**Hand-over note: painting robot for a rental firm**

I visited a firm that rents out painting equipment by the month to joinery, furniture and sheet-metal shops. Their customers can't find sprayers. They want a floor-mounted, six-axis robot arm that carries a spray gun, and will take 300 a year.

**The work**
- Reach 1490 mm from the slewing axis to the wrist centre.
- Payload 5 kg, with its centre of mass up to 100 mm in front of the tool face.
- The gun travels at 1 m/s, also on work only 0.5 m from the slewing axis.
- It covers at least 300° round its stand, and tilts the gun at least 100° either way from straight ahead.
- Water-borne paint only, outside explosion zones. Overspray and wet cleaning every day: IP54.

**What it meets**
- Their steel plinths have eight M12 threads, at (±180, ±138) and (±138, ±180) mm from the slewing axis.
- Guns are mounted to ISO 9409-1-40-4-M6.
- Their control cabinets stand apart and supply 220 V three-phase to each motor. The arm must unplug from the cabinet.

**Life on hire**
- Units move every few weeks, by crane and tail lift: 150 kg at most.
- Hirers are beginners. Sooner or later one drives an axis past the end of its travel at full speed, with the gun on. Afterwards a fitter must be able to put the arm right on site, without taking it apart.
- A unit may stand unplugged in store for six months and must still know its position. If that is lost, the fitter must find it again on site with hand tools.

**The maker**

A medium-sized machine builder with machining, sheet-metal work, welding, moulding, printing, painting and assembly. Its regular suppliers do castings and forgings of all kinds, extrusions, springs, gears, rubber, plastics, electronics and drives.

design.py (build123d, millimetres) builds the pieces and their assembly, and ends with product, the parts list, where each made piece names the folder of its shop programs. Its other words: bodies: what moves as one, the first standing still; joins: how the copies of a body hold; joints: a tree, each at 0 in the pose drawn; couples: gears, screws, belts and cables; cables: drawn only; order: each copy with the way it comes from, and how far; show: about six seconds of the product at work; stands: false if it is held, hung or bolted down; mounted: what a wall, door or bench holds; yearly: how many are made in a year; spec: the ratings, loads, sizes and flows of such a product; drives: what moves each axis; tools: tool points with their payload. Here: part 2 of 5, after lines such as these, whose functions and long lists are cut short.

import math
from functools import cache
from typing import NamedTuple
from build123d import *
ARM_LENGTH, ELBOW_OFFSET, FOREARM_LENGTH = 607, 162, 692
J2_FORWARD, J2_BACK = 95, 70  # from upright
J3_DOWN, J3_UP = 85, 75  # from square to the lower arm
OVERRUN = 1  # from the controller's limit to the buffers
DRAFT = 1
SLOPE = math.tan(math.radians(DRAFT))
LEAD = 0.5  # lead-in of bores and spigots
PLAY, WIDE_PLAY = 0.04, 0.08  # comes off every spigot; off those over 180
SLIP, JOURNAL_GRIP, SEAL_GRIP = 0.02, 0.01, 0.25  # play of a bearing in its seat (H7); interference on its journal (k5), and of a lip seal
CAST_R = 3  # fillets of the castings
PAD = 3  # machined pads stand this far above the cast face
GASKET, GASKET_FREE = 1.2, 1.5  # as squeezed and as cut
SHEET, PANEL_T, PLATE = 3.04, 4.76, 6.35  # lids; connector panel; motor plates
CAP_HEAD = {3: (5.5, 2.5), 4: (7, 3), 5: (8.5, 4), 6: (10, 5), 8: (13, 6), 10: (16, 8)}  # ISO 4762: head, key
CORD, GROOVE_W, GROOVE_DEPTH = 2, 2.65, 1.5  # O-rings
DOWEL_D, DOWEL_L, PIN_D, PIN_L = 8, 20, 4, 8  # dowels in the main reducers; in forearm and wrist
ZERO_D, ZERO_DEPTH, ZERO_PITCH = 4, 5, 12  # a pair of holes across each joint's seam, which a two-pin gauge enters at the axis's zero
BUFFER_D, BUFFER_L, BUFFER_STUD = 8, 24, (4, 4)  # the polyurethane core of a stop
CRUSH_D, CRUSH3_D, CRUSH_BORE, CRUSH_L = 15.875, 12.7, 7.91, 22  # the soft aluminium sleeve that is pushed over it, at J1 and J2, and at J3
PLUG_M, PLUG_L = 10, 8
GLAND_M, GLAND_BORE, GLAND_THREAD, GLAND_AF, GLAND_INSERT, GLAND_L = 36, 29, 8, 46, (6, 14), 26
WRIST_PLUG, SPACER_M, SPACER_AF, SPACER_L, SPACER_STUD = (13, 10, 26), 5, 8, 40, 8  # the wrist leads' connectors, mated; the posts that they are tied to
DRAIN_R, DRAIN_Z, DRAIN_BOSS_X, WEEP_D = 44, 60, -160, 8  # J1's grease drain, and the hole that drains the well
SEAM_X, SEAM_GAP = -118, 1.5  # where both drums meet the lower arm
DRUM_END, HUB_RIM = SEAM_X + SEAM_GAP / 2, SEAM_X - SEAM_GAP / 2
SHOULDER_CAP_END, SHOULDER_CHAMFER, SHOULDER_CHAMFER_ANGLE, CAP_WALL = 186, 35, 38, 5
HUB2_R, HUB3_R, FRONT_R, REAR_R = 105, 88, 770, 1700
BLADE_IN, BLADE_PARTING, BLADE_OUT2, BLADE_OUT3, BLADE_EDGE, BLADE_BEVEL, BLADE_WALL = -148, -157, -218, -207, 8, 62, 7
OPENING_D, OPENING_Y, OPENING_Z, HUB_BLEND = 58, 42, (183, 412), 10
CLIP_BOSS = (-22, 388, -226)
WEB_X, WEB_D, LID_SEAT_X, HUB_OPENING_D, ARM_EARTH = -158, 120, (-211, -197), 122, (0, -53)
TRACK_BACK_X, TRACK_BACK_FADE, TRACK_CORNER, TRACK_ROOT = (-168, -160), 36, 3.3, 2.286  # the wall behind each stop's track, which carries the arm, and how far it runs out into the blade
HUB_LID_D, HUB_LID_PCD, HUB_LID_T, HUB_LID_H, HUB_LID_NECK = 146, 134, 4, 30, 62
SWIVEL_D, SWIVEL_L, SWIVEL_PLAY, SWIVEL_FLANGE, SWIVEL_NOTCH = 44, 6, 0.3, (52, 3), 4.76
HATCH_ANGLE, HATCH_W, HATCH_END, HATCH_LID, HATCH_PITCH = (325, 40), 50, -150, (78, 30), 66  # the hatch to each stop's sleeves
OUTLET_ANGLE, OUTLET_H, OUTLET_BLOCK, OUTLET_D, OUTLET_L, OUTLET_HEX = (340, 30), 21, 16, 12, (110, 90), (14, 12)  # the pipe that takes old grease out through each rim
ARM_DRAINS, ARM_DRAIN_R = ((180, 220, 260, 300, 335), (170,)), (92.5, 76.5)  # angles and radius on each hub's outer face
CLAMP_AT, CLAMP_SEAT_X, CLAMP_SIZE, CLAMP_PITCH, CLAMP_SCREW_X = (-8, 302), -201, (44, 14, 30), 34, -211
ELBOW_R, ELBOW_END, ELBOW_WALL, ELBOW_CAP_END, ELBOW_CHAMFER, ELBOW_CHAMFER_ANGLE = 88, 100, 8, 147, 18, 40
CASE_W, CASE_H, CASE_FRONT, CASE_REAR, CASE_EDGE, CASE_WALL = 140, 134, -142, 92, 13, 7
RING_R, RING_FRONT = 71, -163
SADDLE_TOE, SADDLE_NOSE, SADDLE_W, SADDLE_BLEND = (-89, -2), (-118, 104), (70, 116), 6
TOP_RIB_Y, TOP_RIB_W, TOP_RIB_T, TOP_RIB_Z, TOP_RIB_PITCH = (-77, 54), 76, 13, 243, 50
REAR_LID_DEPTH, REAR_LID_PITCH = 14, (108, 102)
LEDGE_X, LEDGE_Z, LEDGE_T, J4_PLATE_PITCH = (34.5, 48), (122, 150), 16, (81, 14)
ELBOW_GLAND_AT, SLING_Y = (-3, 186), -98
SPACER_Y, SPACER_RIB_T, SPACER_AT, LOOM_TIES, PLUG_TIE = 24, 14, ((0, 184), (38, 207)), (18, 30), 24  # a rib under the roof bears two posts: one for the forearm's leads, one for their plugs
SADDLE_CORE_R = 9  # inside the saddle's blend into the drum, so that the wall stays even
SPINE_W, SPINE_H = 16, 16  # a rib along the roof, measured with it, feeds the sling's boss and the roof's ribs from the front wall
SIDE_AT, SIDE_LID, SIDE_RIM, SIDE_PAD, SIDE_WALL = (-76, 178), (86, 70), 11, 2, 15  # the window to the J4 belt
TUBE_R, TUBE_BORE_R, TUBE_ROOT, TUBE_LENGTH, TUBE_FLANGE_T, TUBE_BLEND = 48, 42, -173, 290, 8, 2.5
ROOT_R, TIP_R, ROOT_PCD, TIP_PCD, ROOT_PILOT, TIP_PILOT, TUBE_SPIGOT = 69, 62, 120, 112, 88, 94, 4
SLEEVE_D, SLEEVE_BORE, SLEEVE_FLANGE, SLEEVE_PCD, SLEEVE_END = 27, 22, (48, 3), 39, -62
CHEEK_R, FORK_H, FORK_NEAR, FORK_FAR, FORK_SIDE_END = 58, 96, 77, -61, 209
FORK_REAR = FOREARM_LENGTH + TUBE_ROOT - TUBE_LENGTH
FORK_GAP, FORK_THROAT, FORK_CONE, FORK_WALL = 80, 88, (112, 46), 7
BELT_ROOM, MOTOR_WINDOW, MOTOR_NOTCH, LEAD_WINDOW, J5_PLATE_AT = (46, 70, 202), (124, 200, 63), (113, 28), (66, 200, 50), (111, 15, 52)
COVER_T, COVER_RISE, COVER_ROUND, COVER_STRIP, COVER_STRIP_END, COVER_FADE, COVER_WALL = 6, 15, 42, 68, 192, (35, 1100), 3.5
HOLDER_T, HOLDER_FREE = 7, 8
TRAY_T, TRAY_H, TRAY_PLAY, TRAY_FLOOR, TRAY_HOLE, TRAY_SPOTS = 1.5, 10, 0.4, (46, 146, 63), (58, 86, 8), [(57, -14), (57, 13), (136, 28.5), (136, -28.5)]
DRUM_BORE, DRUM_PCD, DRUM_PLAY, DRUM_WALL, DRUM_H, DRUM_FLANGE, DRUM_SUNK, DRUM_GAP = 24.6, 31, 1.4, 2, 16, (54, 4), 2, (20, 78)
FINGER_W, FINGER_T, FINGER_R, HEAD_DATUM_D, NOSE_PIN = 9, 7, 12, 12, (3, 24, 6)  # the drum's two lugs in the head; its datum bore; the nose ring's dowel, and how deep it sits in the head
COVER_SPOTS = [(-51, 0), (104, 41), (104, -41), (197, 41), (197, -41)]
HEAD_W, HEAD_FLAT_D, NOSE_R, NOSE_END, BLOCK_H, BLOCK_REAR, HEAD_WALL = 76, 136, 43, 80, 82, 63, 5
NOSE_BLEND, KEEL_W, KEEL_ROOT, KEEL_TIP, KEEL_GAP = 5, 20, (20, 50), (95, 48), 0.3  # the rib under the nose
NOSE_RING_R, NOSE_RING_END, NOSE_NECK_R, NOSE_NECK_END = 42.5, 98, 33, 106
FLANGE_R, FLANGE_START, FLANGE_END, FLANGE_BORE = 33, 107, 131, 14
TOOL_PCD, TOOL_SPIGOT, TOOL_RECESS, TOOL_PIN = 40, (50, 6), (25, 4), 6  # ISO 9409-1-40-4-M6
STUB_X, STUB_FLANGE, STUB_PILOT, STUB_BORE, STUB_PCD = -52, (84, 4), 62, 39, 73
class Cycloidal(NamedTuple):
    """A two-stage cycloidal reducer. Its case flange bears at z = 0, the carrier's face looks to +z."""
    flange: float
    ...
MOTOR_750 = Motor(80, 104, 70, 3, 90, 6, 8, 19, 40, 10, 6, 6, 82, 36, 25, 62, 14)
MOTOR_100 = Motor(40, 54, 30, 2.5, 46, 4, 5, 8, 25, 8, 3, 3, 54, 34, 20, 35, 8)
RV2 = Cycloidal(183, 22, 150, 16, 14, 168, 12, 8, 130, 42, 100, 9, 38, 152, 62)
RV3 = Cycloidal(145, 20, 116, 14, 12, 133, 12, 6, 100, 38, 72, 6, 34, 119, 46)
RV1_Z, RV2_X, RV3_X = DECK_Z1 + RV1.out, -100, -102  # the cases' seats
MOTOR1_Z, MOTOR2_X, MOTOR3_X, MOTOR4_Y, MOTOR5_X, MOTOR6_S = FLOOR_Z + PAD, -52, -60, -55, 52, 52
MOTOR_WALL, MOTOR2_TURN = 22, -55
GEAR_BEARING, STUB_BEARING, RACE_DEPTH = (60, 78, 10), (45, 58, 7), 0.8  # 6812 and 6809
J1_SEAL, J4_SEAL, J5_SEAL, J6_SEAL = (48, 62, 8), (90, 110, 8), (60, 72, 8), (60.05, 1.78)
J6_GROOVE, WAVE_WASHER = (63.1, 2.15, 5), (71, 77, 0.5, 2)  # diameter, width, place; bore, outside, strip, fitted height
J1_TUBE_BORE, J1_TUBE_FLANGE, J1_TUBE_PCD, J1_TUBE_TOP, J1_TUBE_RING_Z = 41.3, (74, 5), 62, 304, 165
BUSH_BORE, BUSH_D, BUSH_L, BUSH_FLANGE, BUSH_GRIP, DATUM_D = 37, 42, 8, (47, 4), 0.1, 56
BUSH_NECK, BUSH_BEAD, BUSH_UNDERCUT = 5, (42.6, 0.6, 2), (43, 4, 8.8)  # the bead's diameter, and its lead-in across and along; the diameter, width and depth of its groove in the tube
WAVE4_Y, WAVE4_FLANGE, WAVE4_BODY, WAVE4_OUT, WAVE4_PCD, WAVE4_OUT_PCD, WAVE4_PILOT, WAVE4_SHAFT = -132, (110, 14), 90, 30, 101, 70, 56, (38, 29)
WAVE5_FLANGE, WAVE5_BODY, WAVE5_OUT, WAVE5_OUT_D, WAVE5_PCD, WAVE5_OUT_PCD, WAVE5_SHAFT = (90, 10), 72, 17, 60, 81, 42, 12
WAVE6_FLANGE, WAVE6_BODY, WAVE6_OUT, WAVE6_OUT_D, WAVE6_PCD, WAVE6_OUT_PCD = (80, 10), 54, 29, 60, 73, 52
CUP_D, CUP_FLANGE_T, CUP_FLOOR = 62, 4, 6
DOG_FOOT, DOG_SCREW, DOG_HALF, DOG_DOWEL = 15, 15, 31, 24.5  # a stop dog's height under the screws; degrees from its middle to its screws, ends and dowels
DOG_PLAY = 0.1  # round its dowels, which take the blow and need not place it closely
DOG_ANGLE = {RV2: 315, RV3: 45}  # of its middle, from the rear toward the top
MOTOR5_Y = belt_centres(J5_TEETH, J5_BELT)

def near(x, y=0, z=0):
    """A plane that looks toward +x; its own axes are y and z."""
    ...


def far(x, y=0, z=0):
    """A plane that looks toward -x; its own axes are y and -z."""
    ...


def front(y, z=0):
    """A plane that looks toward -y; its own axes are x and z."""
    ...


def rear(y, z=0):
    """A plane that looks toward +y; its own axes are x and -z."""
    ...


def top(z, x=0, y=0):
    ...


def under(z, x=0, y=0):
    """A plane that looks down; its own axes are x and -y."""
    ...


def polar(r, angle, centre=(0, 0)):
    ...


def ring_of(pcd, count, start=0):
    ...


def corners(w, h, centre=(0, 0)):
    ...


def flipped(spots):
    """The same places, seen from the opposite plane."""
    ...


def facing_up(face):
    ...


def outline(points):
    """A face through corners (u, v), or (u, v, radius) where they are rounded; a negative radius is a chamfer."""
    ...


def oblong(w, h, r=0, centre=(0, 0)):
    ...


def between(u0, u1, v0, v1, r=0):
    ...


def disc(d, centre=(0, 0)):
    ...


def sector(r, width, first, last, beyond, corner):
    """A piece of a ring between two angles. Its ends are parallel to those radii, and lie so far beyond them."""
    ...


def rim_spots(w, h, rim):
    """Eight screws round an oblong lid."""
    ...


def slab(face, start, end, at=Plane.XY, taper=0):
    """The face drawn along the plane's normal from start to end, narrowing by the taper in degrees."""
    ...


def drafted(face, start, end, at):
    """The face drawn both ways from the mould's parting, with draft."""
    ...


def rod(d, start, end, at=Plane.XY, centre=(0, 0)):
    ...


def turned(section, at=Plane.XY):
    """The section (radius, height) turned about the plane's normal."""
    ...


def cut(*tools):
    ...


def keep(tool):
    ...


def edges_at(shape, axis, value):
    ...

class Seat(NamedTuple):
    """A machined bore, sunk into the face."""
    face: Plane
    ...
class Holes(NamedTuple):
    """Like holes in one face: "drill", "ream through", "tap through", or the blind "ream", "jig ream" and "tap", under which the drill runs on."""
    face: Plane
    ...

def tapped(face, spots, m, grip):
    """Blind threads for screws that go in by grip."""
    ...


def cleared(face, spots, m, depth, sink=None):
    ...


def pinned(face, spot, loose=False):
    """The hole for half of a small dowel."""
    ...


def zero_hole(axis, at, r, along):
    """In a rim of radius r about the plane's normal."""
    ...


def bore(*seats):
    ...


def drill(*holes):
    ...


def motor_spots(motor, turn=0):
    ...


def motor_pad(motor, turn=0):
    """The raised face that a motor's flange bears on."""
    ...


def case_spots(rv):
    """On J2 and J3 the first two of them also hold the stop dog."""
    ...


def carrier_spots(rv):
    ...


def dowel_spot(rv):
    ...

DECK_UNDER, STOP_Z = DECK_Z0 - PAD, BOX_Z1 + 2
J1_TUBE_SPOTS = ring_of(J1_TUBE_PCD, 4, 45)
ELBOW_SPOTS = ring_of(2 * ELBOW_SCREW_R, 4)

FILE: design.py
# ---- Lower arm ----
class Dog(NamedTuple):
    """A hard stop: a steel arc on two dowels and under two screws of the reducer's case, with a buffer on each end. It runs in a track in the lower arm."""
    rv: Cycloidal
    width: float
    track: float
    sleeve: float
    dowel: tuple  # diameter, length

    @property
    def buffer_z(self):
        """The sleeves pass over the heads of the case's screws."""
        return self.rv.screw + 3 + self.sleeve / 2

    @property
    def height(self):
        return math.ceil(self.buffer_z + self.sleeve / 2)

    @property
    def reach(self):
        """Degrees from its middle to the middle of each buffer, which lies along the tangent there."""
        return DOG_HALF + math.degrees(math.asin(BUFFER_L / self.rv.pcd))

    @property
    def turn(self):
        """From the dog's own frame to the reducer's."""
        return 270 - DOG_ANGLE[self.rv]

    def shape(self, grow=0):
        return sector(self.rv.pcd / 2, self.width + 2 * grow, 90 - self.reach, 90 + self.reach, grow - BUFFER_L / 2, 1 + grow)

    def spots(self, angle, turn=0):
        return [polar(self.rv.pcd / 2, 90 + turn + k * angle) for k in (-1, 1)]

    def holes(self):
        return cleared(top(self.height), self.spots(DOG_SCREW), self.rv.screw, self.height, (CAP_HEAD[self.rv.screw][0] + 0.5, self.height - DOG_FOOT))

    def dowel_holes(self):
        return Holes(under(0), flipped(self.spots(DOG_DOWEL)), self.dowel[0] + DOG_PLAY, self.dowel[1] / 2 + LEAD)

    def case_holes(self):
        return Holes(top(self.rv.flange_t), self.spots(DOG_DOWEL, self.turn), self.dowel[0], self.dowel[1] / 2, "ream")

    def pad_holes(self):
        middles = [Plane((*spot, self.buffer_z), (0, 0, 1), (*polar(1, 90 + k * (self.reach + 90)), 0)) for k, spot in zip((-1, 1), self.spots(self.reach))]
        return [tapped(middle.offset(-BUFFER_L / 2), [(0, 0)], *BUFFER_STUD) for middle in middles]

    def sweep(self, back, on):
        """Where the buffers' middles are, OVERRUN past each end of the range."""
        end = self.reach + OVERRUN
        return DOG_ANGLE[self.rv] - back - end, DOG_ANGLE[self.rv] + on + end

    def finished(self):
        with BuildPart() as dog:
            extrude(self.shape(), self.height)
            drill(self.holes(), self.dowel_holes(), *self.pad_holes())
        return dog.part


# A stop's sleeve bears the drive's peak torque unharmed, and crushes at about 160 MPa when the stretched, loaded arm runs in at full speed. It is then renewed, at J2 and J3 through a hatch in the hub's rim.
#   J1: yields at 22 kN (peak torque: 6.5); 290 J crush it 9 mm, at 41 kN. The block's pocket takes that at 125 MPa. The lug's root bends at 80 MPa and shears at 45; its fillet sets by 0.3 % at most, of the 2 % that the casting bears.
#     The same run-in bends the lower arm sideways with 4900 N m: the 18 mm wall behind the J2 track sees 90 MPa, and 140 at its edges, of 165. At J1's peak torque that is 18 and 29, of 60 in fatigue.
#   J2: yields at 22 kN (peak torque: 18); 223 J crush it 8 mm, at 36 kN. A dowel takes 37 kN at most, of the 42 that shear it.
#   J3: yields at 11 kN (peak torque: 6.2); 70 J crush it 5 mm, at 16 kN.
DOG2, DOG3 = Dog(RV2, 17, 20, CRUSH_D, (8, 20)), Dog(RV3, 14, 17, CRUSH3_D, (6, 16))


def make_j2_dog():
    return DOG2.finished()


def make_j3_dog():
    return DOG3.finished()


def make_crush_sleeve():
    return make_tube(CRUSH_D, CRUSH_BORE, CRUSH_L)


def make_j3_crush_sleeve():
    return make_tube(CRUSH3_D, CRUSH_BORE, CRUSH_L)


class Hub(NamedTuple):
    """One end of the lower arm: it closes over the reducer's screws and is screwed to its carrier."""
    z: float
    r: float
    rv: Cycloidal
    case_x: float
    lid_x: float
    seat_d: float  # of the lid's seat; at the elbow it runs out all round, and leaves a step in the blade
    dog: Dog
    track: tuple  # the angles between which the dog runs
    axis: str
    k: int  # its place in the sizes that are given for both hubs

    @property
    def carrier_x(self):
        return self.case_x - self.rv.out

    def seats(self):
        heads, nose = self.case_x - self.rv.flange_t - self.rv.screw - 2, self.carrier_x + PAD
        return [Seat(near(HUB_RIM, 0, self.z), self.rv.flange + 6, HUB_RIM - heads), Seat(near(heads, 0, self.z), self.rv.body + 4, heads - nose, 0), Seat(near(nose, 0, self.z), self.rv.carrier, PAD)]

    def lid_seat(self):
        return Seat(far(self.lid_x - 14, 0, self.z), self.seat_d, 14, 0)

    def track_floor(self):
        return self.case_x - self.rv.flange_t - self.dog.height - 1

    def track_outline(self, inset=0):
        """Its ends are flat, and square to the buffers."""
        return sector(self.rv.pcd / 2, self.dog.track - 2 * inset, *self.track, BUFFER_L / 2 - inset, max(TRACK_CORNER - inset, 1))

    def track_room(self):
        with BuildPart() as room:
            add(slab(self.track_outline(), self.track_floor(), HUB_RIM, near(0, 0, self.z)))
            fillet(edges_at(room, Axis.X, self.track_floor()), TRACK_ROOT)
        return room.part

    def track_back(self):
        """The thick wall behind the track, round the web."""
        back, wall, rim = TRACK_BACK_X[self.k], BLADE_IN - BLADE_WALL, self.r - BLADE_WALL
        return turned([(0, BLADE_IN), (0, WEB_X), (WEB_D / 2 + 1, WEB_X), (WEB_D / 2 + 2, back, 1.5), (rim, back, 20), (rim + TRACK_BACK_FADE, wall + 0.5), (rim + TRACK_BACK_FADE, BLADE_IN)], near(0, 0, self.z))

    def radial(self, x, angle, r):
        """A plane that looks outward at that angle and radius; its own y runs along the joint's axis."""
        return Plane(near(x, 0, self.z).location * Rot(0, 0, angle) * Pos(r, 0, 0) * Rot(0, 90, 90))

    def hatch_r(self):
        return self.seats()[0].d / 2 + 1.5

    def hatch(self):
        """The flat for the hatch's lid. Within the joint's range, each of the dog's sleeves comes under it."""
        return self.radial(HATCH_END + HATCH_LID[1] / 2 + LEAD, HATCH_ANGLE[self.k], self.hatch_r())

    def hatch_cuts(self):
        """The flat and the notch: each is its floor."""
        r = self.hatch_r()
        return [(Plane(near(x, 0, self.z).location * Rot(0, 0, HATCH_ANGLE[self.k])), shape)
                for x, shape in ((HATCH_END, between(r, r + 20, -HATCH_W, HATCH_W)), (self.track_floor(), between(r - 12, r + 20, -HATCH_W / 2, HATCH_W / 2)))]

    def outlet(self, r=0):
        return self.radial(WEB_X - OUTLET_H, OUTLET_ANGLE[self.k], r)

    def drains(self):
        """Wherever the arm leans, one of them lies at the bottom of each hollow."""
        return Holes(far(self.lid_x - 10, 0, self.z), flipped([polar(ARM_DRAIN_R[self.k], angle) for angle in ARM_DRAINS[self.k]]), WEEP_D, 22)

    def holes(self):
        web, depth = far(WEB_X, 0, self.z), self.carrier_x - WEB_X
        return [cleared(web, carrier_spots(self.rv), 10, depth), Holes(web, dowel_spot(self.rv), DOWEL_D, depth, "ream through"), Holes(web, [(0, 0)], PLUG_M, depth, "tap through", fine=1),
                Holes(far(self.lid_x, 0, self.z), HUB_LID_SPOTS, 4, 10, "tap through"), zero_hole(self.axis, near(SEAM_X, 0, self.z), self.r - 1, -ZERO_PITCH / 2),
                Holes(self.hatch(), HATCH_SPOTS, 4, 11, "tap through"), Holes(self.outlet(self.r), [(0, 0)], OUTLET_D + 0.5, BLADE_WALL + 3), self.drains()]


HUB_LID_SPOTS, HATCH_SPOTS, CLAMP_SPOTS = ring_of(HUB_LID_PCD, 6, 30), ring_of(HATCH_PITCH, 2), ring_of(CLAMP_PITCH, 2)
HUBS = [Hub(0, HUB2_R, RV2, RV2_X, LID_SEAT_X[0], HUB_LID_D + 1, DOG2, DOG2.sweep(J2_FORWARD, J2_BACK), "J2", 0),
        Hub(ARM_LENGTH, HUB3_R, RV3, RV3_X, LID_SEAT_X[1], 2 * HUB3_R + 6, DOG3, DOG3.sweep(J3_UP, J3_DOWN), "J3", 1)]
ARM_EARTH_HOLE = tapped(far(WEB_X, 0, ARM_LENGTH), [ARM_EARTH], 6, 9)  # at the top of the arm, under the J3 lid
CLIP_HOLE = tapped(far(CLIP_BOSS[2], *CLIP_BOSS[:2]), [(0, 0)], 6, 9)  # for a paint hose's clip
CLAMP_HOLES = cleared(far(CLAMP_SCREW_X - PAD, *CLAMP_AT), CLAMP_SPOTS, 5, CLAMP_SEAT_X - CLAMP_SCREW_X + PAD, (11, PAD))


def blade_outline(inset=0):
    """The lower arm from the side: two arcs that touch both hubs."""
    r2, r3, ends, arcs = HUB2_R - inset, HUB3_R - inset, (Vector(0, 0), Vector(0, ARM_LENGTH)), []
    for radius, way in ((FRONT_R + inset, 1), (REAR_R - inset, -1)):
        a, b = radius + way * r2, radius + way * r3
        along = (a * a - b * b + ARM_LENGTH ** 2) / (2 * ARM_LENGTH)
        centre = Vector(-math.sqrt(a * a - along * along), along)
        touch = [centre + (end - centre).normalized() * radius for end in ends]
        arcs.append((touch[0], centre + Vector(radius, 0), touch[1]))
    (f0, fm, f1), (r0, rm, r1) = arcs
    threes = ((r0, rm, r1), (r1, Vector(0, ARM_LENGTH + r3), f1), (f1, fm, f0), (f0, Vector(0, -r2), r0))
    return facing_up(Face(Wire([Edge.make_three_point_arc(*three) for three in threes])))


def blade(inset=0):
    """The blade: bevelled toward the drums, round-edged on its outer face, which leans in toward the elbow."""
    lean = math.degrees(math.atan2(BLADE_OUT3 - BLADE_OUT2, ARM_LENGTH))
    outer, parting = Plane(Pos(BLADE_OUT2, 0, 0) * Rot(0, lean, 0) * far(0).location), BLADE_PARTING - inset * 0.6
    with BuildPart() as body:
        add(slab(blade_outline(inset), parting, BLADE_OUT2 - 8, near(0), DRAFT))
        cut(slab(oblong(600, 2000), -inset, 60, outer))
        fillet(body.faces().sort_by(Axis.X)[0].edges(), max(BLADE_EDGE - inset, 3))
        add(slab(blade_outline(inset), parting, BLADE_IN - inset, near(0), BLADE_BEVEL))
    return body.part


@cache
def arm_skin():
    with BuildPart() as skin:
        add(blade())
        for hub in HUBS:
            add(slab(disc(2 * hub.r - 0.4, (0, hub.z)), BLADE_PARTING - 2, HUB_RIM, near(0), DRAFT))
            with BuildPart():
                r = hub.r - 0.6
                add(turned([(0, BLADE_IN - 1), (r + HUB_BLEND + 1, BLADE_IN - 1), (r + HUB_BLEND + 1, BLADE_IN), (r, BLADE_IN, HUB_BLEND), (r, BLADE_IN + HUB_BLEND + 1), (0, BLADE_IN + HUB_BLEND + 1)], near(0, 0, hub.z)))
                keep(slab(blade_outline(), BLADE_PARTING, BLADE_IN + HUB_BLEND + 1, near(0), BLADE_BEVEL))
        add(turned([(0, 0), (12, 0), (10, BLADE_OUT3 - CLIP_BOSS[2], 3), (0, BLADE_OUT3 - CLIP_BOSS[2])], far(BLADE_OUT3, *CLIP_BOSS[:2])))
    return skin.part


@cache
def arm_room():
    with BuildPart() as room:
        add(blade(BLADE_WALL))
        fillet(edges_at(room, Axis.X, BLADE_PARTING - 0.6 * BLADE_WALL), CAST_R)
        for hub in HUBS:
            cut(rod(hub.seat_d + 10, hub.lid_x - 20, hub.lid_x + 10, near(0, 0, hub.z)), hub.track_back())
            add(rod(HUB_OPENING_D, hub.lid_x - 15, hub.lid_x + 11, near(0, 0, hub.z)))
        cut(slab(oblong(CLAMP_SIZE[0] + 2, CLAMP_SIZE[1] + 6, 4), 0, BLADE_WALL, far(CLAMP_SEAT_X, *CLAMP_AT)))
        for z in OPENING_Z:
            add(rod(OPENING_D, -BLADE_WALL - 1, 1, near(BLADE_IN, OPENING_Y, z)))
    return room.part


def make_lower_arm():
    with BuildPart() as part:
        add(arm_skin())
        cut(arm_room())
        for hub in HUBS:
            bore(*hub.seats(), hub.lid_seat())
            cut(hub.track_room(), *[slab(shape, 0, HUB_RIM - floor.origin.X, floor) for floor, shape in hub.hatch_cuts()])
            drill(*hub.holes())
        drill(CLIP_HOLE, ARM_EARTH_HOLE, CLAMP_HOLES)
    return part.part


# ---- Elbow housing ----
J3_FACE, J3_MOTOR_FACE, J4_FACE = far(RV3_X), near(MOTOR3_X), front(WAVE4_Y, ELBOW_OFFSET)

CASE_BACK, LEDGE_FACE = rear(CASE_REAR, ELBOW_OFFSET), rear(MOTOR4_Y - PLATE)
J3_PLUG = Plane(Pos(-85, 0, 0) * Rot(-75, 0, 0) * Pos(0, 0, ELBOW_R - 1))
ELBOW_GLAND = far(-CASE_W / 2, *ELBOW_GLAND_AT)
SIDE, SIDE_SPOTS = far(-CASE_W / 2 - SIDE_PAD, *SIDE_AT), rim_spots(*SIDE_LID, SIDE_RIM)
SLING = top(ELBOW_OFFSET + CASE_H / 2, 0, SLING_Y)  # takes a third eye bolt when the arm is lifted
WAVE4_SPOTS, REAR_LID_SPOTS = ring_of(WAVE4_PCD, 12, 15), corners(*REAR_LID_PITCH)
LEDGE_SPOTS = corners(*J4_PLATE_PITCH, (0, -sum(LEDGE_Z) / 2))
J4_ZERO_Y = (RING_FRONT - 1 + TUBE_ROOT) / 2  # the middle of the adaptor's rim
ELBOW_FAR_SEATS = [Seat(far(DRUM_END), RV3.flange + 2, RV3_X - DRUM_END), Seat(J3_FACE, RV3.body, RV3.pilot_h + 1)]
ELBOW_NEAR_SEAT = Seat(J3_MOTOR_FACE, MOTOR_750.pilot, MOTOR_WALL - 1)  # right through, so that it is cut with the reducer's seat
ELBOW_FRONT_SEATS = [Seat(front(RING_FRONT, ELBOW_OFFSET), WAVE4_FLANGE[0], WAVE4_Y - RING_FRONT), Seat(J4_FACE, WAVE4_BODY, 18)]
SPACER_HOLES = tapped(rear(SPACER_Y), flipped(SPACER_AT), SPACER_M, SPACER_STUD)
ELBOW_HOLES = [
    tapped(J3_FACE, case_spots(RV3), RV3.screw, 15),
    tapped(J3_MOTOR_FACE, motor_spots(MOTOR_750), 6, 12),
    Holes(J3_PLUG, [(0, 0)], PLUG_M, 35, "tap through", fine=1),
    tapped(near(ELBOW_END), ELBOW_SPOTS, 5, 8),
    tapped(J4_FACE, WAVE4_SPOTS, 4, 11),
    tapped(CASE_BACK, REAR_LID_SPOTS, 4, 7),
    tapped(LEDGE_FACE, LEDGE_SPOTS, 5, 10),
    tapped(top(TOP_RIB_Z), [(x * TOP_RIB_PITCH / 2, y) for x in (-1, 1) for y in TOP_RIB_Y], 6, 9),
    Holes(ELBOW_GLAND, [(0, 0)], GLAND_M, CASE_WALL + 1, "tap through"),
    tapped(SIDE, SIDE_SPOTS, 4, 8),
    tapped(SLING, [(0, 0)], 10, 17),
    SPACER_HOLES,
    zero_hole("J3", near(SEAM_X), ELBOW_R + DRUM_END * SLOPE, ZERO_PITCH / 2),
    zero_hole("J4", front(J4_ZERO_Y, ELBOW_OFFSET), RING_R, -ZERO_PITCH),
]


def side_outline(inset=0):
    return oblong(SIDE_LID[0] - 2 * inset, SIDE_LID[1] - 2 * inset, 6)


def case_body(inset, y0, y1):
    """The box round the J4 drive, with its long edges and its front rounded."""
    half, low, high = CASE_W / 2 - inset, ELBOW_OFFSET - CASE_H / 2 + inset, ELBOW_OFFSET + CASE_H / 2 - inset
    with BuildPart() as case:
        add(drafted(outline([(y0, low, CASE_EDGE + 3 - inset), (y1 + 30, low), (y1 + 30, high), (y0, high, CASE_EDGE + 3 - inset)]), -half, half, near(0)))
        fillet(case.edges().filter_by(lambda e: abs(abs(e.center().X) - half) < 0.01 and e.center().Y < y1), CASE_EDGE - inset)
        cut(slab(oblong(300, 600), 0, 50, rear(y1)))
    return case.part


def saddle(inset=0):
    """It joins the drum to the box, and widens toward the rear."""
    (toe_y, toe_z), (nose_y, nose_z), back = SADDLE_TOE, SADDLE_NOSE, ELBOW_R - 1 - inset
    widths = [w / 2 - inset for w in SADDLE_W]
    with BuildPart() as body:
        add(drafted(outline([(toe_y + 1.5 * inset, toe_z + inset), (back - 4, 0), (back + 2, nose_z + inset), (nose_y + inset, nose_z + inset)]), -CASE_W / 2, CASE_W / 2, near(0)))
        keep(slab(outline([(widths[0], nose_y - 2), (widths[1], CASE_REAR), (-widths[1], CASE_REAR), (-widths[0], nose_y - 2)]), -10, nose_z + 20))
        fillet(body.edges().filter_by(lambda e: abs(e.center().X) > 20 and e.center().Y < toe_y + inset and 20 < e.center().Z < nose_z - 10), 5)
    return body.part


@cache
def elbow_skin():
    with BuildPart() as skin:
        add(drafted(disc(2 * ELBOW_R), DRUM_END, ELBOW_END, near(0)))
        add(saddle())
        fillet(skin.edges(Select.NEW).filter_by(lambda e: abs(e.center().X) > SADDLE_W[0] / 2 - 10), SADDLE_BLEND)
        add(case_body(0, CASE_FRONT, CASE_REAR))
        add(turned([(0, 0), (RING_R, 0), (RING_R, CASE_FRONT - RING_FRONT + 6, 30), (RING_R - 9, 58), (0, 58)], rear(RING_FRONT, ELBOW_OFFSET)))
        add(slab(side_outline(-1), -SIDE_WALL / 2, 0, SIDE, DRAFT))
        for y in TOP_RIB_Y:
            add(drafted(between(y - TOP_RIB_T / 2, y + TOP_RIB_T / 2, TOP_RIB_Z - 18, TOP_RIB_Z, 2), -TOP_RIB_W / 2, TOP_RIB_W / 2, near(0)))
    return skin.part


@cache
def elbow_room():
    """Drum, saddle and box are one room, with two ledges for the J4 motor's plate, a spine under the roof and a rib for the wrist leads' posts."""
    side, wall_y, r = near(0), WAVE4_Y + 17, ELBOW_R - ELBOW_WALL - 1
    with BuildPart() as room:
        add(case_body(CASE_WALL, wall_y, CASE_REAR + 5))
        add(saddle(CASE_WALL))
        add(turned([(0, MOTOR3_X - PAD), (r, MOTOR3_X - PAD, CAST_R), (r, ELBOW_END + 5), (0, ELBOW_END + 5)], side))
        fillet(room.edges(Select.NEW).filter_by(lambda e: abs(e.center().X) > SADDLE_W[0] / 2), SADDLE_CORE_R)
        cut(*[turned([(0, -26), (2, -26), (7, -16), (7, 9), (0, 9)], near(ELBOW_END, *spot)) for spot in ELBOW_SPOTS])
        cut(*[slab(between(u * 0.88, u * 1.4, v * 0.88, v * 1.4, 6), -14, 9, CASE_BACK) for u, v in REAR_LID_SPOTS])
        for way in (-1, 1):
            cut(slab(between(way * LEDGE_X[0], way * CASE_W / 2, -LEDGE_Z[0], -LEDGE_Z[1], 3), -LEDGE_T, -PAD, LEDGE_FACE))
            cut(slab(between(way * LEDGE_X[0], way * LEDGE_X[1], -LEDGE_Z[0], -LEDGE_Z[1], 3), -PAD, 0, LEDGE_FACE))
        cut(slab(motor_pad(MOTOR_750), -PAD, 0, J3_MOTOR_FACE), slab(side_outline(), -SIDE_WALL, 0, SIDE), rod(22, -27, 0, SLING))
        cut(*[slab(between(x - SPACER_M, x + SPACER_M, z - SPACER_M, ELBOW_OFFSET + CASE_H / 2, 4), 0, SPACER_RIB_T, front(SPACER_Y)) for x, z in SPACER_AT])
        spine = between(-SPINE_W / 2, SPINE_W / 2, wall_y - 5, TOP_RIB_Y[1] + TOP_RIB_T / 2, 4), between(0, SPACER_AT[1][0], SPACER_Y - SPACER_RIB_T, SPACER_Y)
        cut(*[slab(shape, -SPINE_H, 0, top(ELBOW_OFFSET + CASE_H / 2)) for shape in spine])
        add(slab(side_outline(SIDE_RIM), -SIDE_WALL - 1, 5, SIDE))
        add(turned([(0, MOTOR3_X + 5), (MOTOR_750.pilot / 2 - PAD, MOTOR3_X + 5), (MOTOR_750.pilot / 2 - PAD, MOTOR3_X - MOTOR_WALL + 2), (RV3.body / 2 - PAD, MOTOR3_X - MOTOR_WALL + 2, 3), (RV3.body / 2 - PAD, SEAM_X - 5), (0, SEAM_X - 5)], side))
        add(rod(WAVE4_BODY - 2 * PAD, RING_FRONT - 5, wall_y + 1, rear(0, ELBOW_OFFSET)))
    return room.part


def make_elbow_housing():
    with BuildPart() as part:
        add(elbow_skin())
        cut(elbow_room())
        bore(*ELBOW_FAR_SEATS, ELBOW_NEAR_SEAT, *ELBOW_FRONT_SEATS)
        drill(*ELBOW_HOLES)
    return part.part


REAR_LID_HOLES = cleared(top(REAR_LID_DEPTH - GASKET), REAR_LID_SPOTS, 4, REAR_LID_DEPTH - GASKET, (8, 5))


def case_outline(inset=0):
    return oblong(CASE_W - 2 * inset, CASE_H - 2 - 2 * inset, max(CASE_EDGE - inset, 6))


def rear_lid_casting():
    depth = REAR_LID_DEPTH - GASKET
    with BuildPart() as room:
        add(slab(case_outline(7), -1, depth - CAP_WALL, taper=25))
        cut(*[slab(between(u * 0.88, u * 1.4, v * 0.88, v * 1.4, 6), -2, depth) for u, v in REAR_LID_SPOTS])
    with BuildPart() as lid:
        add(slab(case_outline(), 0, depth, taper=DRAFT))
        fillet(edges_at(lid, Axis.Z, depth), 10)
        cut(room.part)
    return lid.part


def make_rear_lid():
    with BuildPart() as part:
        add(rear_lid_casting())
        drill(REAR_LID_HOLES)
    return part.part


# ---- Wrist fork ----
J5_FACE, FORK_BACK, STUB_FACE = near(MOTOR5_X), rear(FORK_REAR), far(STUB_X)
WAVE5_SPOTS, STUB_SPOTS = ring_of(WAVE5_PCD, 8, 22.5), ring_of(STUB_PCD, 4, 45)
ROOT_SPOTS, TIP_SPOTS = ring_of(ROOT_PCD, 12, 15), ring_of(TIP_PCD, 12, 15)
J5_PLATE_SPOTS = corners(*J5_PLATE_AT[1:], (J5_PLATE_AT[0], 0))
FORK_NEAR_SEAT = Seat(J5_FACE, WAVE5_BODY, MOTOR5_X - FORK_GAP / 2 + 1)
FORK_FAR_SEATS = [Seat(far(FORK_FAR), STUB_FLANGE[0] + 2, STUB_X - FORK_FAR, 0), Seat(STUB_FACE, STUB_PILOT, -STUB_X - FORK_GAP / 2 + 1)]
FORK_BACK_SEAT = Seat(FORK_BACK, TIP_PILOT, TUBE_SPIGOT + HOLDER_T)
FORK_NEAR_HOLES = [Holes(J5_FACE, WAVE5_SPOTS, 4, 12, "tap through"), Holes(J5_FACE, J5_PLATE_SPOTS, 4, 10, "tap through"), tapped(near(FORK_NEAR), COVER_SPOTS, 4, 8.5)]
FORK_FAR_HOLES = [Holes(STUB_FACE, STUB_SPOTS, 4, 12, "tap through"), tapped(far(FORK_FAR), COVER_SPOTS, 4, 8.5), tapped(far(FORK_FAR), TRAY_SPOTS[:2], 3, 7),
                  Holes(far(FORK_FAR), TRAY_SPOTS[2:], 3, FORK_WALL + 2, "tap through")]
FORK_BACK_HOLES, FORK_PIN_HOLE = tapped(FORK_BACK, TIP_SPOTS, 5, 8), pinned(FORK_BACK, (0, -TIP_PCD / 2))
J5_ZERO_X = 5 - HEAD_W / 2
FORK_ZERO_HOLE = zero_hole("J5", near(J5_ZERO_X), CHEEK_R, -ZERO_PITCH)


def cheek_outline(r, h, end, corner=6, blend=20):
    """A round end about the wrist centre with a bar to the rear."""
    with BuildSketch() as shape:
        Circle(r)
        add(outline([(0, -h / 2), (end, -h / 2, corner), (end, h / 2, corner), (0, h / 2)]))
        fillet(shape.vertices().filter_by(lambda v: 1 < v.X < r), blend)
    return facing_up(shape.face())


def belt_room(inset=0):
    return cheek_outline(BELT_ROOM[0] - inset, BELT_ROOM[1] - 2 * inset, BELT_ROOM[2] - inset, 9 - inset, 12 + inset)


def fork_gap():
    """The throat in which the head tilts."""
    return slab(outline([(FORK_GAP / 2, -90), (FORK_GAP / 2, FORK_THROAT, 16), (-FORK_GAP / 2, FORK_THROAT, 16), (-FORK_GAP / 2, -90)]), -90, 90)


@cache
def fork_skin(stock=0):
    with BuildPart() as skin:
        add(drafted(cheek_outline(CHEEK_R + 1, FORK_H + 2, FORK_SIDE_END + 1), FORK_FAR - stock, FORK_NEAR + stock, near(0)))
        add(turned([(0, FORK_CONE[0]), (FORK_CONE[1], FORK_CONE[0]), (TIP_R, FORK_REAR - 22, 60), (TIP_R, FORK_REAR), (0, FORK_REAR)], rear(0)))
        cut(slab(oblong(600, 200), stock, 20, far(FORK_FAR)).intersect(slab(oblong(200, 200), -100, FORK_SIDE_END + 3, rear(0)))[0])
    return skin.part


@cache
def fork_room():
    """The J5 motor's chamber, with a window to each cover and the way to the forearm."""
    y0, y1, x0, x1 = FORK_THROAT + FORK_WALL, FORK_REAR - 18, FORK_FAR + FORK_WALL, MOTOR5_X - 10
    with BuildPart() as room:
        add(slab(between(x0, x1, -FORK_H / 2 + FORK_WALL, FORK_H / 2 - FORK_WALL, 14), y0, y1 - 8, rear(0)))
        cut(*[rod(12, 0, -16, far(FORK_FAR), spot) for spot in COVER_SPOTS[1:]])
        add(turned([(0, FORK_CONE[0] + 20), (FORK_CONE[1] - FORK_WALL, FORK_CONE[0] + 20), (TIP_R - 12, y1 - 14), (TUBE_BORE_R, y1), (TUBE_BORE_R, FORK_REAR + 5), (0, FORK_REAR + 5)], rear(0)).split(near(x1), Keep.BOTTOM).fuse(rod(2 * TUBE_BORE_R - 2, y1, FORK_REAR + 5, rear(0))))
        add(slab(between(*MOTOR_WINDOW[:2], -MOTOR_WINDOW[2] / 2, MOTOR_WINDOW[2] / 2, 6), x1 - 8, MOTOR5_X + 5, near(0)))
        add(slab(between(MOTOR_NOTCH[0], MOTOR5_Y, -MOTOR_NOTCH[1] / 2, MOTOR_NOTCH[1] / 2, 6), x1 - 8, MOTOR5_X + 5, near(0)))
        add(slab(between(*LEAD_WINDOW[:2], -LEAD_WINDOW[2] / 2, LEAD_WINDOW[2] / 2, 8), FORK_FAR - 5, x0 + 6, near(0)))
    return room.part


def make_wrist_fork():
    with BuildPart() as part:
        add(fork_skin())
        cut(fork_gap(), fork_room())
        cut(slab(belt_room(), MOTOR5_X, FORK_NEAR, near(0)))
        bore(FORK_NEAR_SEAT, *FORK_FAR_SEATS, FORK_BACK_SEAT)
        drill(*FORK_NEAR_HOLES, *FORK_FAR_HOLES, FORK_BACK_HOLES, FORK_PIN_HOLE, FORK_ZERO_HOLE)
    return part.part


# ---- Wrist cover: the joint face is z = 0 ----
COVER_HOLES = cleared(top(COVER_T), COVER_SPOTS, 4, COVER_T, (7.5, 3.5))


def cover_outline(inset=0):
    return cheek_outline(CHEEK_R - 0.5 - inset, FORK_H - 1 - 2 * inset, FORK_SIDE_END - 0.5 - inset, 6 - inset, 20 + inset)


def cover_swell(wall=0):
    """The raised round and the strip that sinks from it toward the rear."""
    start, r = COVER_FADE
    high, foot = COVER_T + COVER_RISE - wall, COVER_T - 0.5 if not wall else -1
    grow = (COVER_T - foot) * math.tan(math.radians(30)) - 1.2 * wall
    with BuildPart() as swell:
        add(slab(cheek_outline(COVER_ROUND + grow, COVER_STRIP + 2 * grow, COVER_STRIP_END + grow, 22 + grow, 14 - grow), foot, high + 1, taper=30))
        with BuildSketch(Plane.XZ):
            with BuildLine():
                end = (start + (r - wall) * math.sin(0.17), high - (r - wall) * (1 - math.cos(0.17)))
                TangentArc((start, high), end, tangent=(1, 0))
                Polyline(end, (end[0], 40), (-60, 40), (-60, high), (start, high))
            make_face()
        extrude(amount=60, both=True, mode=Mode.SUBTRACT)
        if not wall:
            fillet(swell.edges().filter_by(lambda e: min(e.position_at(t).Z for t in (0, 0.5, 1)) > foot + 1 and not (abs(e.center().X - start) < 0.01 and abs(e.center().Y) < 1)), 5)
    return swell.part


def cover_casting():
    with BuildPart() as cover:
        extrude(cover_outline(), COVER_T, taper=DRAFT)
        fillet(edges_at(cover, Axis.Z, COVER_T), 1.5)
        add(cover_swell())
        cut(cover_swell(COVER_WALL))
    return cover.part


def make_wrist_cover():
    with BuildPart() as part:
        add(cover_casting())
        drill(COVER_HOLES)
    return part.part


# ---- Head: J5 is x, the nose points to -y ----
HEAD_NEAR, HEAD_FAR, NOSE_FACE = near(HEAD_W / 2), far(-HEAD_W / 2), front(-NOSE_END)
HEAD_WEB_X, HEAD_FAR_X = MOTOR5_X - WAVE5_OUT - 8, -30
WAVE5_OUT_SPOTS, WAVE6_SPOTS = ring_of(WAVE5_OUT_PCD, 6), ring_of(WAVE6_PCD, 8, 22.5)
HEAD_NEAR_SEAT = Seat(HEAD_NEAR, WAVE5_OUT_D, HEAD_W / 2 - MOTOR5_X + WAVE5_OUT)
HEAD_FAR_SEAT = Seat(HEAD_FAR, STUB_BEARING[1] + SLIP, HEAD_W / 2 + HEAD_FAR_X + 1)  # right through: the J5 reducer locates the head, and this bearing floats
HEAD_SPOT_FACES = cleared(far(HEAD_WEB_X - 2), WAVE5_OUT_SPOTS, 5, 10, (10, 2))
NOSE_SEATS = [Seat(NOSE_FACE, WAVE6_FLANGE[0], CUP_FLANGE_T), Seat(NOSE_FACE.offset(-CUP_FLANGE_T), CUP_D + 1, 35)]
HEAD_WEB_HOLES = cleared(near(MOTOR5_X - WAVE5_OUT), WAVE5_OUT_SPOTS, 5, HEAD_SPOT_FACES.depth)
HEAD_DATUM_HOLE = Holes(HEAD_WEB_HOLES.face, [(0, 0)], HEAD_DATUM_D, HEAD_WEB_HOLES.depth, "ream through")  # cut with the first J5 seat; the second is clocked in on it
FINGER_X, DRUM_SPOTS = HEAD_FAR_X + 1, ring_of(DRUM_PCD, 2, 90)
FINGER_HOLES = Holes(far(FINGER_X), DRUM_SPOTS, 3, FINGER_T, "tap through")
NOSE_PIN_SPOT = (0, WAVE6_PCD / 2)
NOSE_PIN_HOLE = Holes(NOSE_FACE.offset(-CUP_FLANGE_T), [NOSE_PIN_SPOT], NOSE_PIN[0], NOSE_PIN[2], "ream")
NOSE_HOLES = tapped(NOSE_FACE.offset(-CUP_FLANGE_T), WAVE6_SPOTS, 3, 6)
WAVE5_PIN = polar(WAVE5_OUT_PCD / 2, 30)
HEAD_PIN_HOLE = Holes(HEAD_WEB_HOLES.face, [WAVE5_PIN], PIN_D, HEAD_WEB_HOLES.depth, "ream through")
HEAD_ZERO_HOLE = zero_hole("J5", near(J5_ZERO_X), CHEEK_R, 0)
KEEL_SEAT = Seat(front(-KEEL_TIP[0]), 2 * (NOSE_R + KEEL_GAP), KEEL_TIP[0] - NOSE_END, 0)


@cache
def head_skin(stock=0):
    with BuildPart() as skin:
        add(drafted(disc(2 * CHEEK_R + 1), -CHEEK_R, CHEEK_R, near(0)))
        add(rod(2 * NOSE_R, 20, NOSE_END, front(0)))
        fillet(skin.edges(Select.NEW), NOSE_BLEND)
        with BuildPart() as keel:
            add(drafted(outline([(-KEEL_ROOT[0], -KEEL_ROOT[1]), (-KEEL_TIP[0], -KEEL_TIP[1], 2), (-KEEL_TIP[0], 4 - NOSE_R), (-KEEL_ROOT[0], 4 - NOSE_R)]), -KEEL_W / 2, KEEL_W / 2, near(0)))
            fillet(keel.edges().filter_by(lambda e: abs(e.center().X) > KEEL_W / 2 - 0.1 and e.center().Z < -KEEL_TIP[1] + 2), 1.5)
        with BuildPart() as block:
            add(drafted(outline([(0, -BLOCK_H / 2), (BLOCK_REAR + 0.5, -BLOCK_H / 2, 4), (BLOCK_REAR + 0.5, BLOCK_H / 2, 4), (0, BLOCK_H / 2)]), 1 - HEAD_W / 2, HEAD_W / 2 - 1, near(0)))
            fillet(block.edges().filter_by(lambda e: abs(e.center().X) > HEAD_W / 2 - 1.1 and e.center().Y > 1), 2.5)
        cut(rod(HEAD_FLAT_D, stock, CHEEK_R, HEAD_NEAR), rod(HEAD_FLAT_D, stock, CHEEK_R, HEAD_FAR))
    return skin.part


@cache
def head_room():
    """The J6 motor lies through the barrel, from the nose back into the block."""
    with BuildPart() as room:
        add(rod(2 * CHEEK_R - 14, HEAD_FAR_X, HEAD_WEB_X - 2, near(0)))
        add(slab(between(0, BLOCK_REAR - HEAD_WALL, 7 - BLOCK_H / 2, BLOCK_H / 2 - 7, 4), HEAD_FAR_X, HEAD_WEB_X - 2, near(0)))
        add(rod(CUP_D - 4, 38, NOSE_END + 5, front(0)))
        add(rod(STUB_BEARING[1] - 5, -HEAD_W / 2 - 5, HEAD_FAR_X + 1, near(0)))
        cut(*[slab(between(-FINGER_W / 2, FINGER_W / 2, side * FINGER_R, side * CHEEK_R, 4), -FINGER_T, 2, far(FINGER_X)) for side in (1, -1)])
    return room.part


def make_head():
    with BuildPart() as part:
        add(head_skin())
        cut(head_room())
        bore(HEAD_NEAR_SEAT, HEAD_FAR_SEAT, KEEL_SEAT, *NOSE_SEATS)
        drill(HEAD_SPOT_FACES, HEAD_DATUM_HOLE, HEAD_PIN_HOLE, FINGER_HOLES, NOSE_HOLES, NOSE_PIN_HOLE, HEAD_ZERO_HOLE)
    return part.part


# ---- Turned pieces: each is a section about z ----
def turned_piece(section, *holes):
    with BuildPart() as part:
        with BuildSketch(Plane.XZ):
            add(outline(section))
        revolve(axis=Axis.Z)
        if holes:
            drill(*holes)
    return part.part


def spigot(d):
    return (d - (WIDE_PLAY if d > 180 else PLAY)) / 2


C = -LEAD  # a chamfered corner of a section
ROOT_Z, TUBE_END = WAVE4_Y - WAVE4_OUT - TUBE_ROOT, TUBE_LENGTH + TUBE_SPIGOT
FOREARM_SECTION = [(ROOT_PILOT / 2, 0, C), (ROOT_R, 0, C), (ROOT_R, TUBE_FLANGE_T, -1), (TUBE_R, TUBE_FLANGE_T, TUBE_BLEND), (TUBE_R, TUBE_LENGTH - TUBE_FLANGE_T, TUBE_BLEND),
                   (TIP_R, TUBE_LENGTH - TUBE_FLANGE_T, -1), (TIP_R, TUBE_LENGTH, C), (spigot(TIP_PILOT), TUBE_LENGTH), (spigot(TIP_PILOT), TUBE_END, C),
                   (TUBE_BORE_R, TUBE_END), (TUBE_BORE_R, 5), (ROOT_PILOT / 2, 5)]
FOREARM_HOLES = [cleared(under(0), ROOT_SPOTS, 5, TUBE_FLANGE_T), cleared(top(TUBE_LENGTH), TIP_SPOTS, 5, TUBE_FLANGE_T),
                 pinned(under(0), (0, -ROOT_PCD / 2), loose=True), pinned(top(TUBE_LENGTH), (0, TIP_PCD / 2), loose=True)]


def make_forearm_tube():
    return turned_piece(FOREARM_SECTION, *FOREARM_HOLES)


ADAPTOR_TOP, WAVE4_OUT_SPOTS, SLEEVE_SPOTS = ROOT_Z + 4, ring_of(WAVE4_OUT_PCD, 8), ring_of(SLEEVE_PCD, 3, 90)
ADAPTOR_SECTION = [(SLEEVE_D / 2, -2.5, C), (spigot(WAVE4_PILOT), -2.5, C), (spigot(WAVE4_PILOT), 0), (WAVE4_BODY / 2 - 2, 0), (WAVE4_BODY / 2 - 2, 2), (ROOT_R, 2, C), (ROOT_R, ROOT_Z, C),
                   (spigot(ROOT_PILOT), ROOT_Z), (spigot(ROOT_PILOT), ADAPTOR_TOP, C), (SLEEVE_D / 2, ADAPTOR_TOP, C)]
ADAPTOR_HOLES = [cleared(top(ADAPTOR_TOP), WAVE4_OUT_SPOTS, 5, ADAPTOR_TOP), Holes(top(ROOT_Z), ROOT_SPOTS, 5, ROOT_Z - 2, "tap through"), tapped(top(ADAPTOR_TOP), SLEEVE_SPOTS, 3, 5)]
WAVE4_PIN = polar(WAVE4_OUT_PCD / 2, 22.5)
ADAPTOR_PIN_HOLES = [Holes(under(0), flipped([WAVE4_PIN]), PIN_D, ADAPTOR_TOP, "ream through"), pinned(top(ROOT_Z), (0, ROOT_PCD / 2))]
ADAPTOR_ZERO_HOLE = zero_hole("J4", Plane.XY, ROOT_R, WAVE4_Y - WAVE4_OUT - J4_ZERO_Y)


def make_j4_adaptor():
    return turned_piece(ADAPTOR_SECTION, *ADAPTOR_HOLES, *ADAPTOR_PIN_HOLES, ADAPTOR_ZERO_HOLE)


SLEEVE_L = SLEEVE_END - TUBE_ROOT + 4
SLEEVE_SECTION = [(SLEEVE_BORE / 2, -SLEEVE_L, -1), (SLEEVE_D / 2 - 0.05, -SLEEVE_L, C), (SLEEVE_D / 2 - 0.05, 0), (SLEEVE_FLANGE[0] / 2, 0), (SLEEVE_FLANGE[0] / 2, SLEEVE_FLANGE[1], C),
                  (SLEEVE_BORE / 2, SLEEVE_FLANGE[1], -1)]
SLEEVE_HOLES = cleared(top(SLEEVE_FLANGE[1]), SLEEVE_SPOTS, 3, SLEEVE_FLANGE[1])


def make_j4_sleeve():
    """It keeps the leads off the reducer's fast hollow shaft."""
    return turned_piece(SLEEVE_SECTION, SLEEVE_HOLES)


J1_TUBE_L, J1_TUBE_R, J1_TUBE_GROOVE = J1_TUBE_TOP - DECK_UNDER, spigot(J1_SEAL[0]), J1_TUBE_RING_Z - DECK_UNDER
J1_TUBE_SECTION = [(BUSH_D / 2, -J1_TUBE_FLANGE[1], C), (J1_TUBE_FLANGE[0] / 2, -J1_TUBE_FLANGE[1], C), (J1_TUBE_FLANGE[0] / 2, 0), (J1_TUBE_R, 0), (J1_TUBE_R, J1_TUBE_L, -1.5), (BUSH_D / 2, J1_TUBE_L, C),
                   (BUSH_D / 2, J1_TUBE_L - BUSH_L), (J1_TUBE_BORE / 2, J1_TUBE_L - BUSH_L), (J1_TUBE_BORE / 2, BUSH_L - J1_TUBE_FLANGE[1]), (BUSH_D / 2, BUSH_L - J1_TUBE_FLANGE[1])]
J1_TUBE_HOLES = cleared(under(-J1_TUBE_FLANGE[1]), J1_TUBE_SPOTS, 5, J1_TUBE_FLANGE[1])


def make_j1_tube():
    """It is screwed to the deck from below and carries the harness through the J1 grease."""
    d, width, depth = BUSH_UNDERCUT
    with BuildPart() as part:
        add(turned_piece(J1_TUBE_SECTION, J1_TUBE_HOLES))
        cut(turned(corners(2 * GROOVE_DEPTH, GROOVE_W, (J1_SEAL[0] / 2, J1_TUBE_GROOVE))))
        cut(*[rod(d, -depth, width - depth, end) for end in (top(J1_TUBE_L), under(-J1_TUBE_FLANGE[1]))])
    return part.part


BUSH_SECTION = [(BUSH_BORE / 2, -BUSH_L, -1), (BUSH_BEAD[0] / 2 - BUSH_BEAD[1], -BUSH_L), (BUSH_BEAD[0] / 2, BUSH_BEAD[2] - BUSH_L), (BUSH_BEAD[0] / 2, 0), (BUSH_FLANGE[0] / 2, 0),
                (BUSH_FLANGE[0] / 2, BUSH_FLANGE[1], C), (BUSH_BORE / 2, BUSH_FLANGE[1], -2)]


def make_tube_bush():
    """One in each end of the J1 tube keeps the twisting harness off the steel. It is pressed in until its bead snaps into the tube's groove."""
    with BuildPart() as part:
        add(turned_piece(BUSH_SECTION))
        cut(turned([((BUSH_D + BUSH_GRIP) / 2, -BUSH_NECK), (BUSH_FLANGE[0], -BUSH_NECK), (BUSH_FLANGE[0], 0), ((BUSH_D + BUSH_GRIP) / 2, 0)]))
    return part.part


STUB_TIP, STUB_PILOT_END = STUB_X + HEAD_W / 2 - STUB_BEARING[2], STUB_X + FORK_GAP / 2 - 0.5
STUB_R = (STUB_BEARING[0] + JOURNAL_GRIP) / 2
STUB_SECTION = [(STUB_BORE / 2, STUB_TIP, -1), (STUB_R, STUB_TIP, C), (STUB_R, STUB_X + HEAD_W / 2), (STUB_BEARING[0] / 2 + 2, STUB_X + HEAD_W / 2),
                (STUB_BEARING[0] / 2 + 2, STUB_PILOT_END), (spigot(STUB_PILOT), STUB_PILOT_END, C), (spigot(STUB_PILOT), 0), (STUB_FLANGE[0] / 2, 0), (STUB_FLANGE[0] / 2, STUB_FLANGE[1], C),
                (STUB_BORE / 2, STUB_FLANGE[1], -2)]
STUB_HOLES = cleared(top(STUB_FLANGE[1]), STUB_SPOTS, 4, STUB_FLANGE[1])


def make_stub():
    """The hollow pin that bears the head opposite its reducer."""
    return turned_piece(STUB_SECTION, STUB_HOLES)


CUP_L = NOSE_END - MOTOR6_S

CUP_SECTION = [(MOTOR_100.pilot / 2, 0, C), (CUP_D / 2, 0, C), (CUP_D / 2, CUP_L - CUP_FLANGE_T), (spigot(WAVE6_FLANGE[0]), CUP_L - CUP_FLANGE_T, C), (spigot(WAVE6_FLANGE[0]), CUP_L),
               (WAVE6_BODY / 2, CUP_L, C), (WAVE6_BODY / 2, CUP_FLOOR), (MOTOR_100.pilot / 2, CUP_FLOOR)]
CUP_HOLES = [cleared(top(CUP_L), WAVE6_SPOTS, 3, CUP_FLANGE_T), Holes(top(CUP_FLOOR), motor_spots(MOTOR_100), 4, CUP_FLOOR, "tap through"),
             Holes(top(CUP_L), [NOSE_PIN_SPOT[::-1]], NOSE_PIN[0] + 0.2, CUP_FLANGE_T)]


def make_motor_cup():
    """It joins the J6 motor to its reducer."""
    return turned_piece(CUP_SECTION, *CUP_HOLES)


NOSE_SEAT, NOSE_BORE = NOSE_END + WAVE6_FLANGE[1], WAVE6_OUT_D + 0.4
NOSE_RING_T, NOSE_NECK_T = NOSE_RING_END - NOSE_SEAT, NOSE_NECK_END - NOSE_SEAT
NOSE_SECTION = [(WAVE6_FLANGE[0] / 2, 1 - WAVE6_FLANGE[1], C), (NOSE_RING_R, 1 - WAVE6_FLANGE[1], C), (NOSE_RING_R, NOSE_RING_T, -1), (NOSE_NECK_R, NOSE_RING_T), (NOSE_NECK_R, NOSE_NECK_T, C),
                (NOSE_BORE / 2, NOSE_NECK_T), (NOSE_BORE / 2, 0, C), (WAVE6_FLANGE[0] / 2, 0)]
NOSE_RING_HOLES = cleared(top(NOSE_RING_T), WAVE6_SPOTS, 3, NOSE_RING_T, (6, 3))
J6_ZERO = NOSE_NECK_END - 4.5  # from the wrist centre to the zero hole in the ring's neck, which lies outside the seal
NOSE_RING_JIG_HOLES = [Holes(under(0), flipped([NOSE_PIN_SPOT]), NOSE_PIN[0], NOSE_PIN[1] - NOSE_PIN[2] - CUP_FLANGE_T - WAVE6_FLANGE[1] + LEAD, "jig ream"),
                       zero_hole("J6", Plane.XY, NOSE_NECK_R, J6_ZERO - NOSE_SEAT)._replace(kind="ream through")]


def make_nose_ring():
    d, width, z = J6_GROOVE
    with BuildPart() as part:
        add(turned_piece(NOSE_SECTION, NOSE_RING_HOLES, *NOSE_RING_JIG_HOLES))
        cut(rod(d, z - width / 2, z + width / 2))
    return part.part


FLANGE_SEAT = NOSE_END + WAVE6_OUT
FLANGE_T, WAVE6_OUT_SPOTS = FLANGE_END - FLANGE_SEAT, ring_of(WAVE6_OUT_PCD, 8, 22.5)
FLANGE_SECTION = [(WAVE6_OUT_D / 2, FLANGE_START - FLANGE_SEAT, C), (FLANGE_R, FLANGE_START - FLANGE_SEAT, C), (FLANGE_R, FLANGE_T - TOOL_SPIGOT[1], -1),
                  (TOOL_SPIGOT[0] / 2, FLANGE_T - TOOL_SPIGOT[1]), (TOOL_SPIGOT[0] / 2, FLANGE_T, C), (TOOL_RECESS[0] / 2, FLANGE_T, C),
                  (TOOL_RECESS[0] / 2, FLANGE_T - TOOL_RECESS[1]), (FLANGE_BORE / 2, FLANGE_T - TOOL_RECESS[1]), (FLANGE_BORE / 2, 0), (WAVE6_OUT_D / 2, 0)]
FLANGE_HOLES = [cleared(top(FLANGE_T), WAVE6_OUT_SPOTS, 4, FLANGE_T, (7.5, TOOL_SPIGOT[1] + 4.5)), tapped(top(FLANGE_T), ring_of(TOOL_PCD, 4, 45), 6, 9), Holes(top(FLANGE_T), [(0, TOOL_PCD / 2)], TOOL_PIN, 8, "ream")]
WAVE6_PIN = (WAVE6_OUT_PCD / 2, 0)
FLANGE_JIG_HOLES = [Holes(under(0), [WAVE6_PIN], PIN_D, PIN_L / 2, "jig ream"), zero_hole("J6", Plane.XY, FLANGE_R, J6_ZERO + ZERO_PITCH - FLANGE_SEAT)]


def make_tool_flange():
    """Its holes, spigot and recess are those of ISO 9409-1-40-4-M6. The heads of its own screws lie below the spigot's foot, and their counterbores notch its edge."""
    return turned_piece(FLANGE_SECTION, *FLANGE_HOLES, *FLANGE_JIG_HOLES)


LID_NECK_Z = HUB_LID_H - SWIVEL_L
HUB_LID_SECTION = [(HUB_OPENING_D / 2 - 12, 0, C), (HUB_LID_D / 2, 0, C), (HUB_LID_D / 2, HUB_LID_T, C), (HUB_OPENING_D / 2 - 9, HUB_LID_T, 4), (HUB_LID_NECK / 2, HUB_LID_H, 3),
                   (SWIVEL_D / 2, HUB_LID_H, C), (SWIVEL_D / 2, LID_NECK_Z, C), (HUB_LID_NECK / 2, LID_NECK_Z, 1)]
HUB_LID_HOLES = cleared(top(HUB_LID_T), HUB_LID_SPOTS, 4, HUB_LID_T)


def make_hub_lid():
    """Its cone gives the leads room to bend from the joint's axis into the arm."""
    return turned_piece(HUB_LID_SECTION, HUB_LID_HOLES)


SWIVEL_TOP, SWIVEL_R = SWIVEL_L + SWIVEL_PLAY, (SWIVEL_D - SWIVEL_PLAY) / 2
SWIVEL_THREAD = Holes(top(SWIVEL_TOP), [(0, 0)], GLAND_M, SWIVEL_TOP + SWIVEL_FLANGE[1], "tap through")
SWIVEL_NOTCHES = Holes(top(0), ring_of(SWIVEL_FLANGE[0], 4), SWIVEL_NOTCH, SWIVEL_FLANGE[1])
SWIVEL_SECTION = [(SWIVEL_THREAD.core / 2, -SWIVEL_FLANGE[1], C), (SWIVEL_FLANGE[0] / 2, -SWIVEL_FLANGE[1], C), (SWIVEL_FLANGE[0] / 2, 0), (SWIVEL_R, 0), (SWIVEL_R, SWIVEL_TOP, C), (SWIVEL_THREAD.core / 2, SWIVEL_TOP, C)]


def make_swivel_bush():
    """The hub gland's nut, which a face spanner holds by its notches. It turns in the lid, so that the gland keeps still with its conduit."""
    return turned_piece(SWIVEL_SECTION, SWIVEL_THREAD, SWIVEL_NOTCHES)
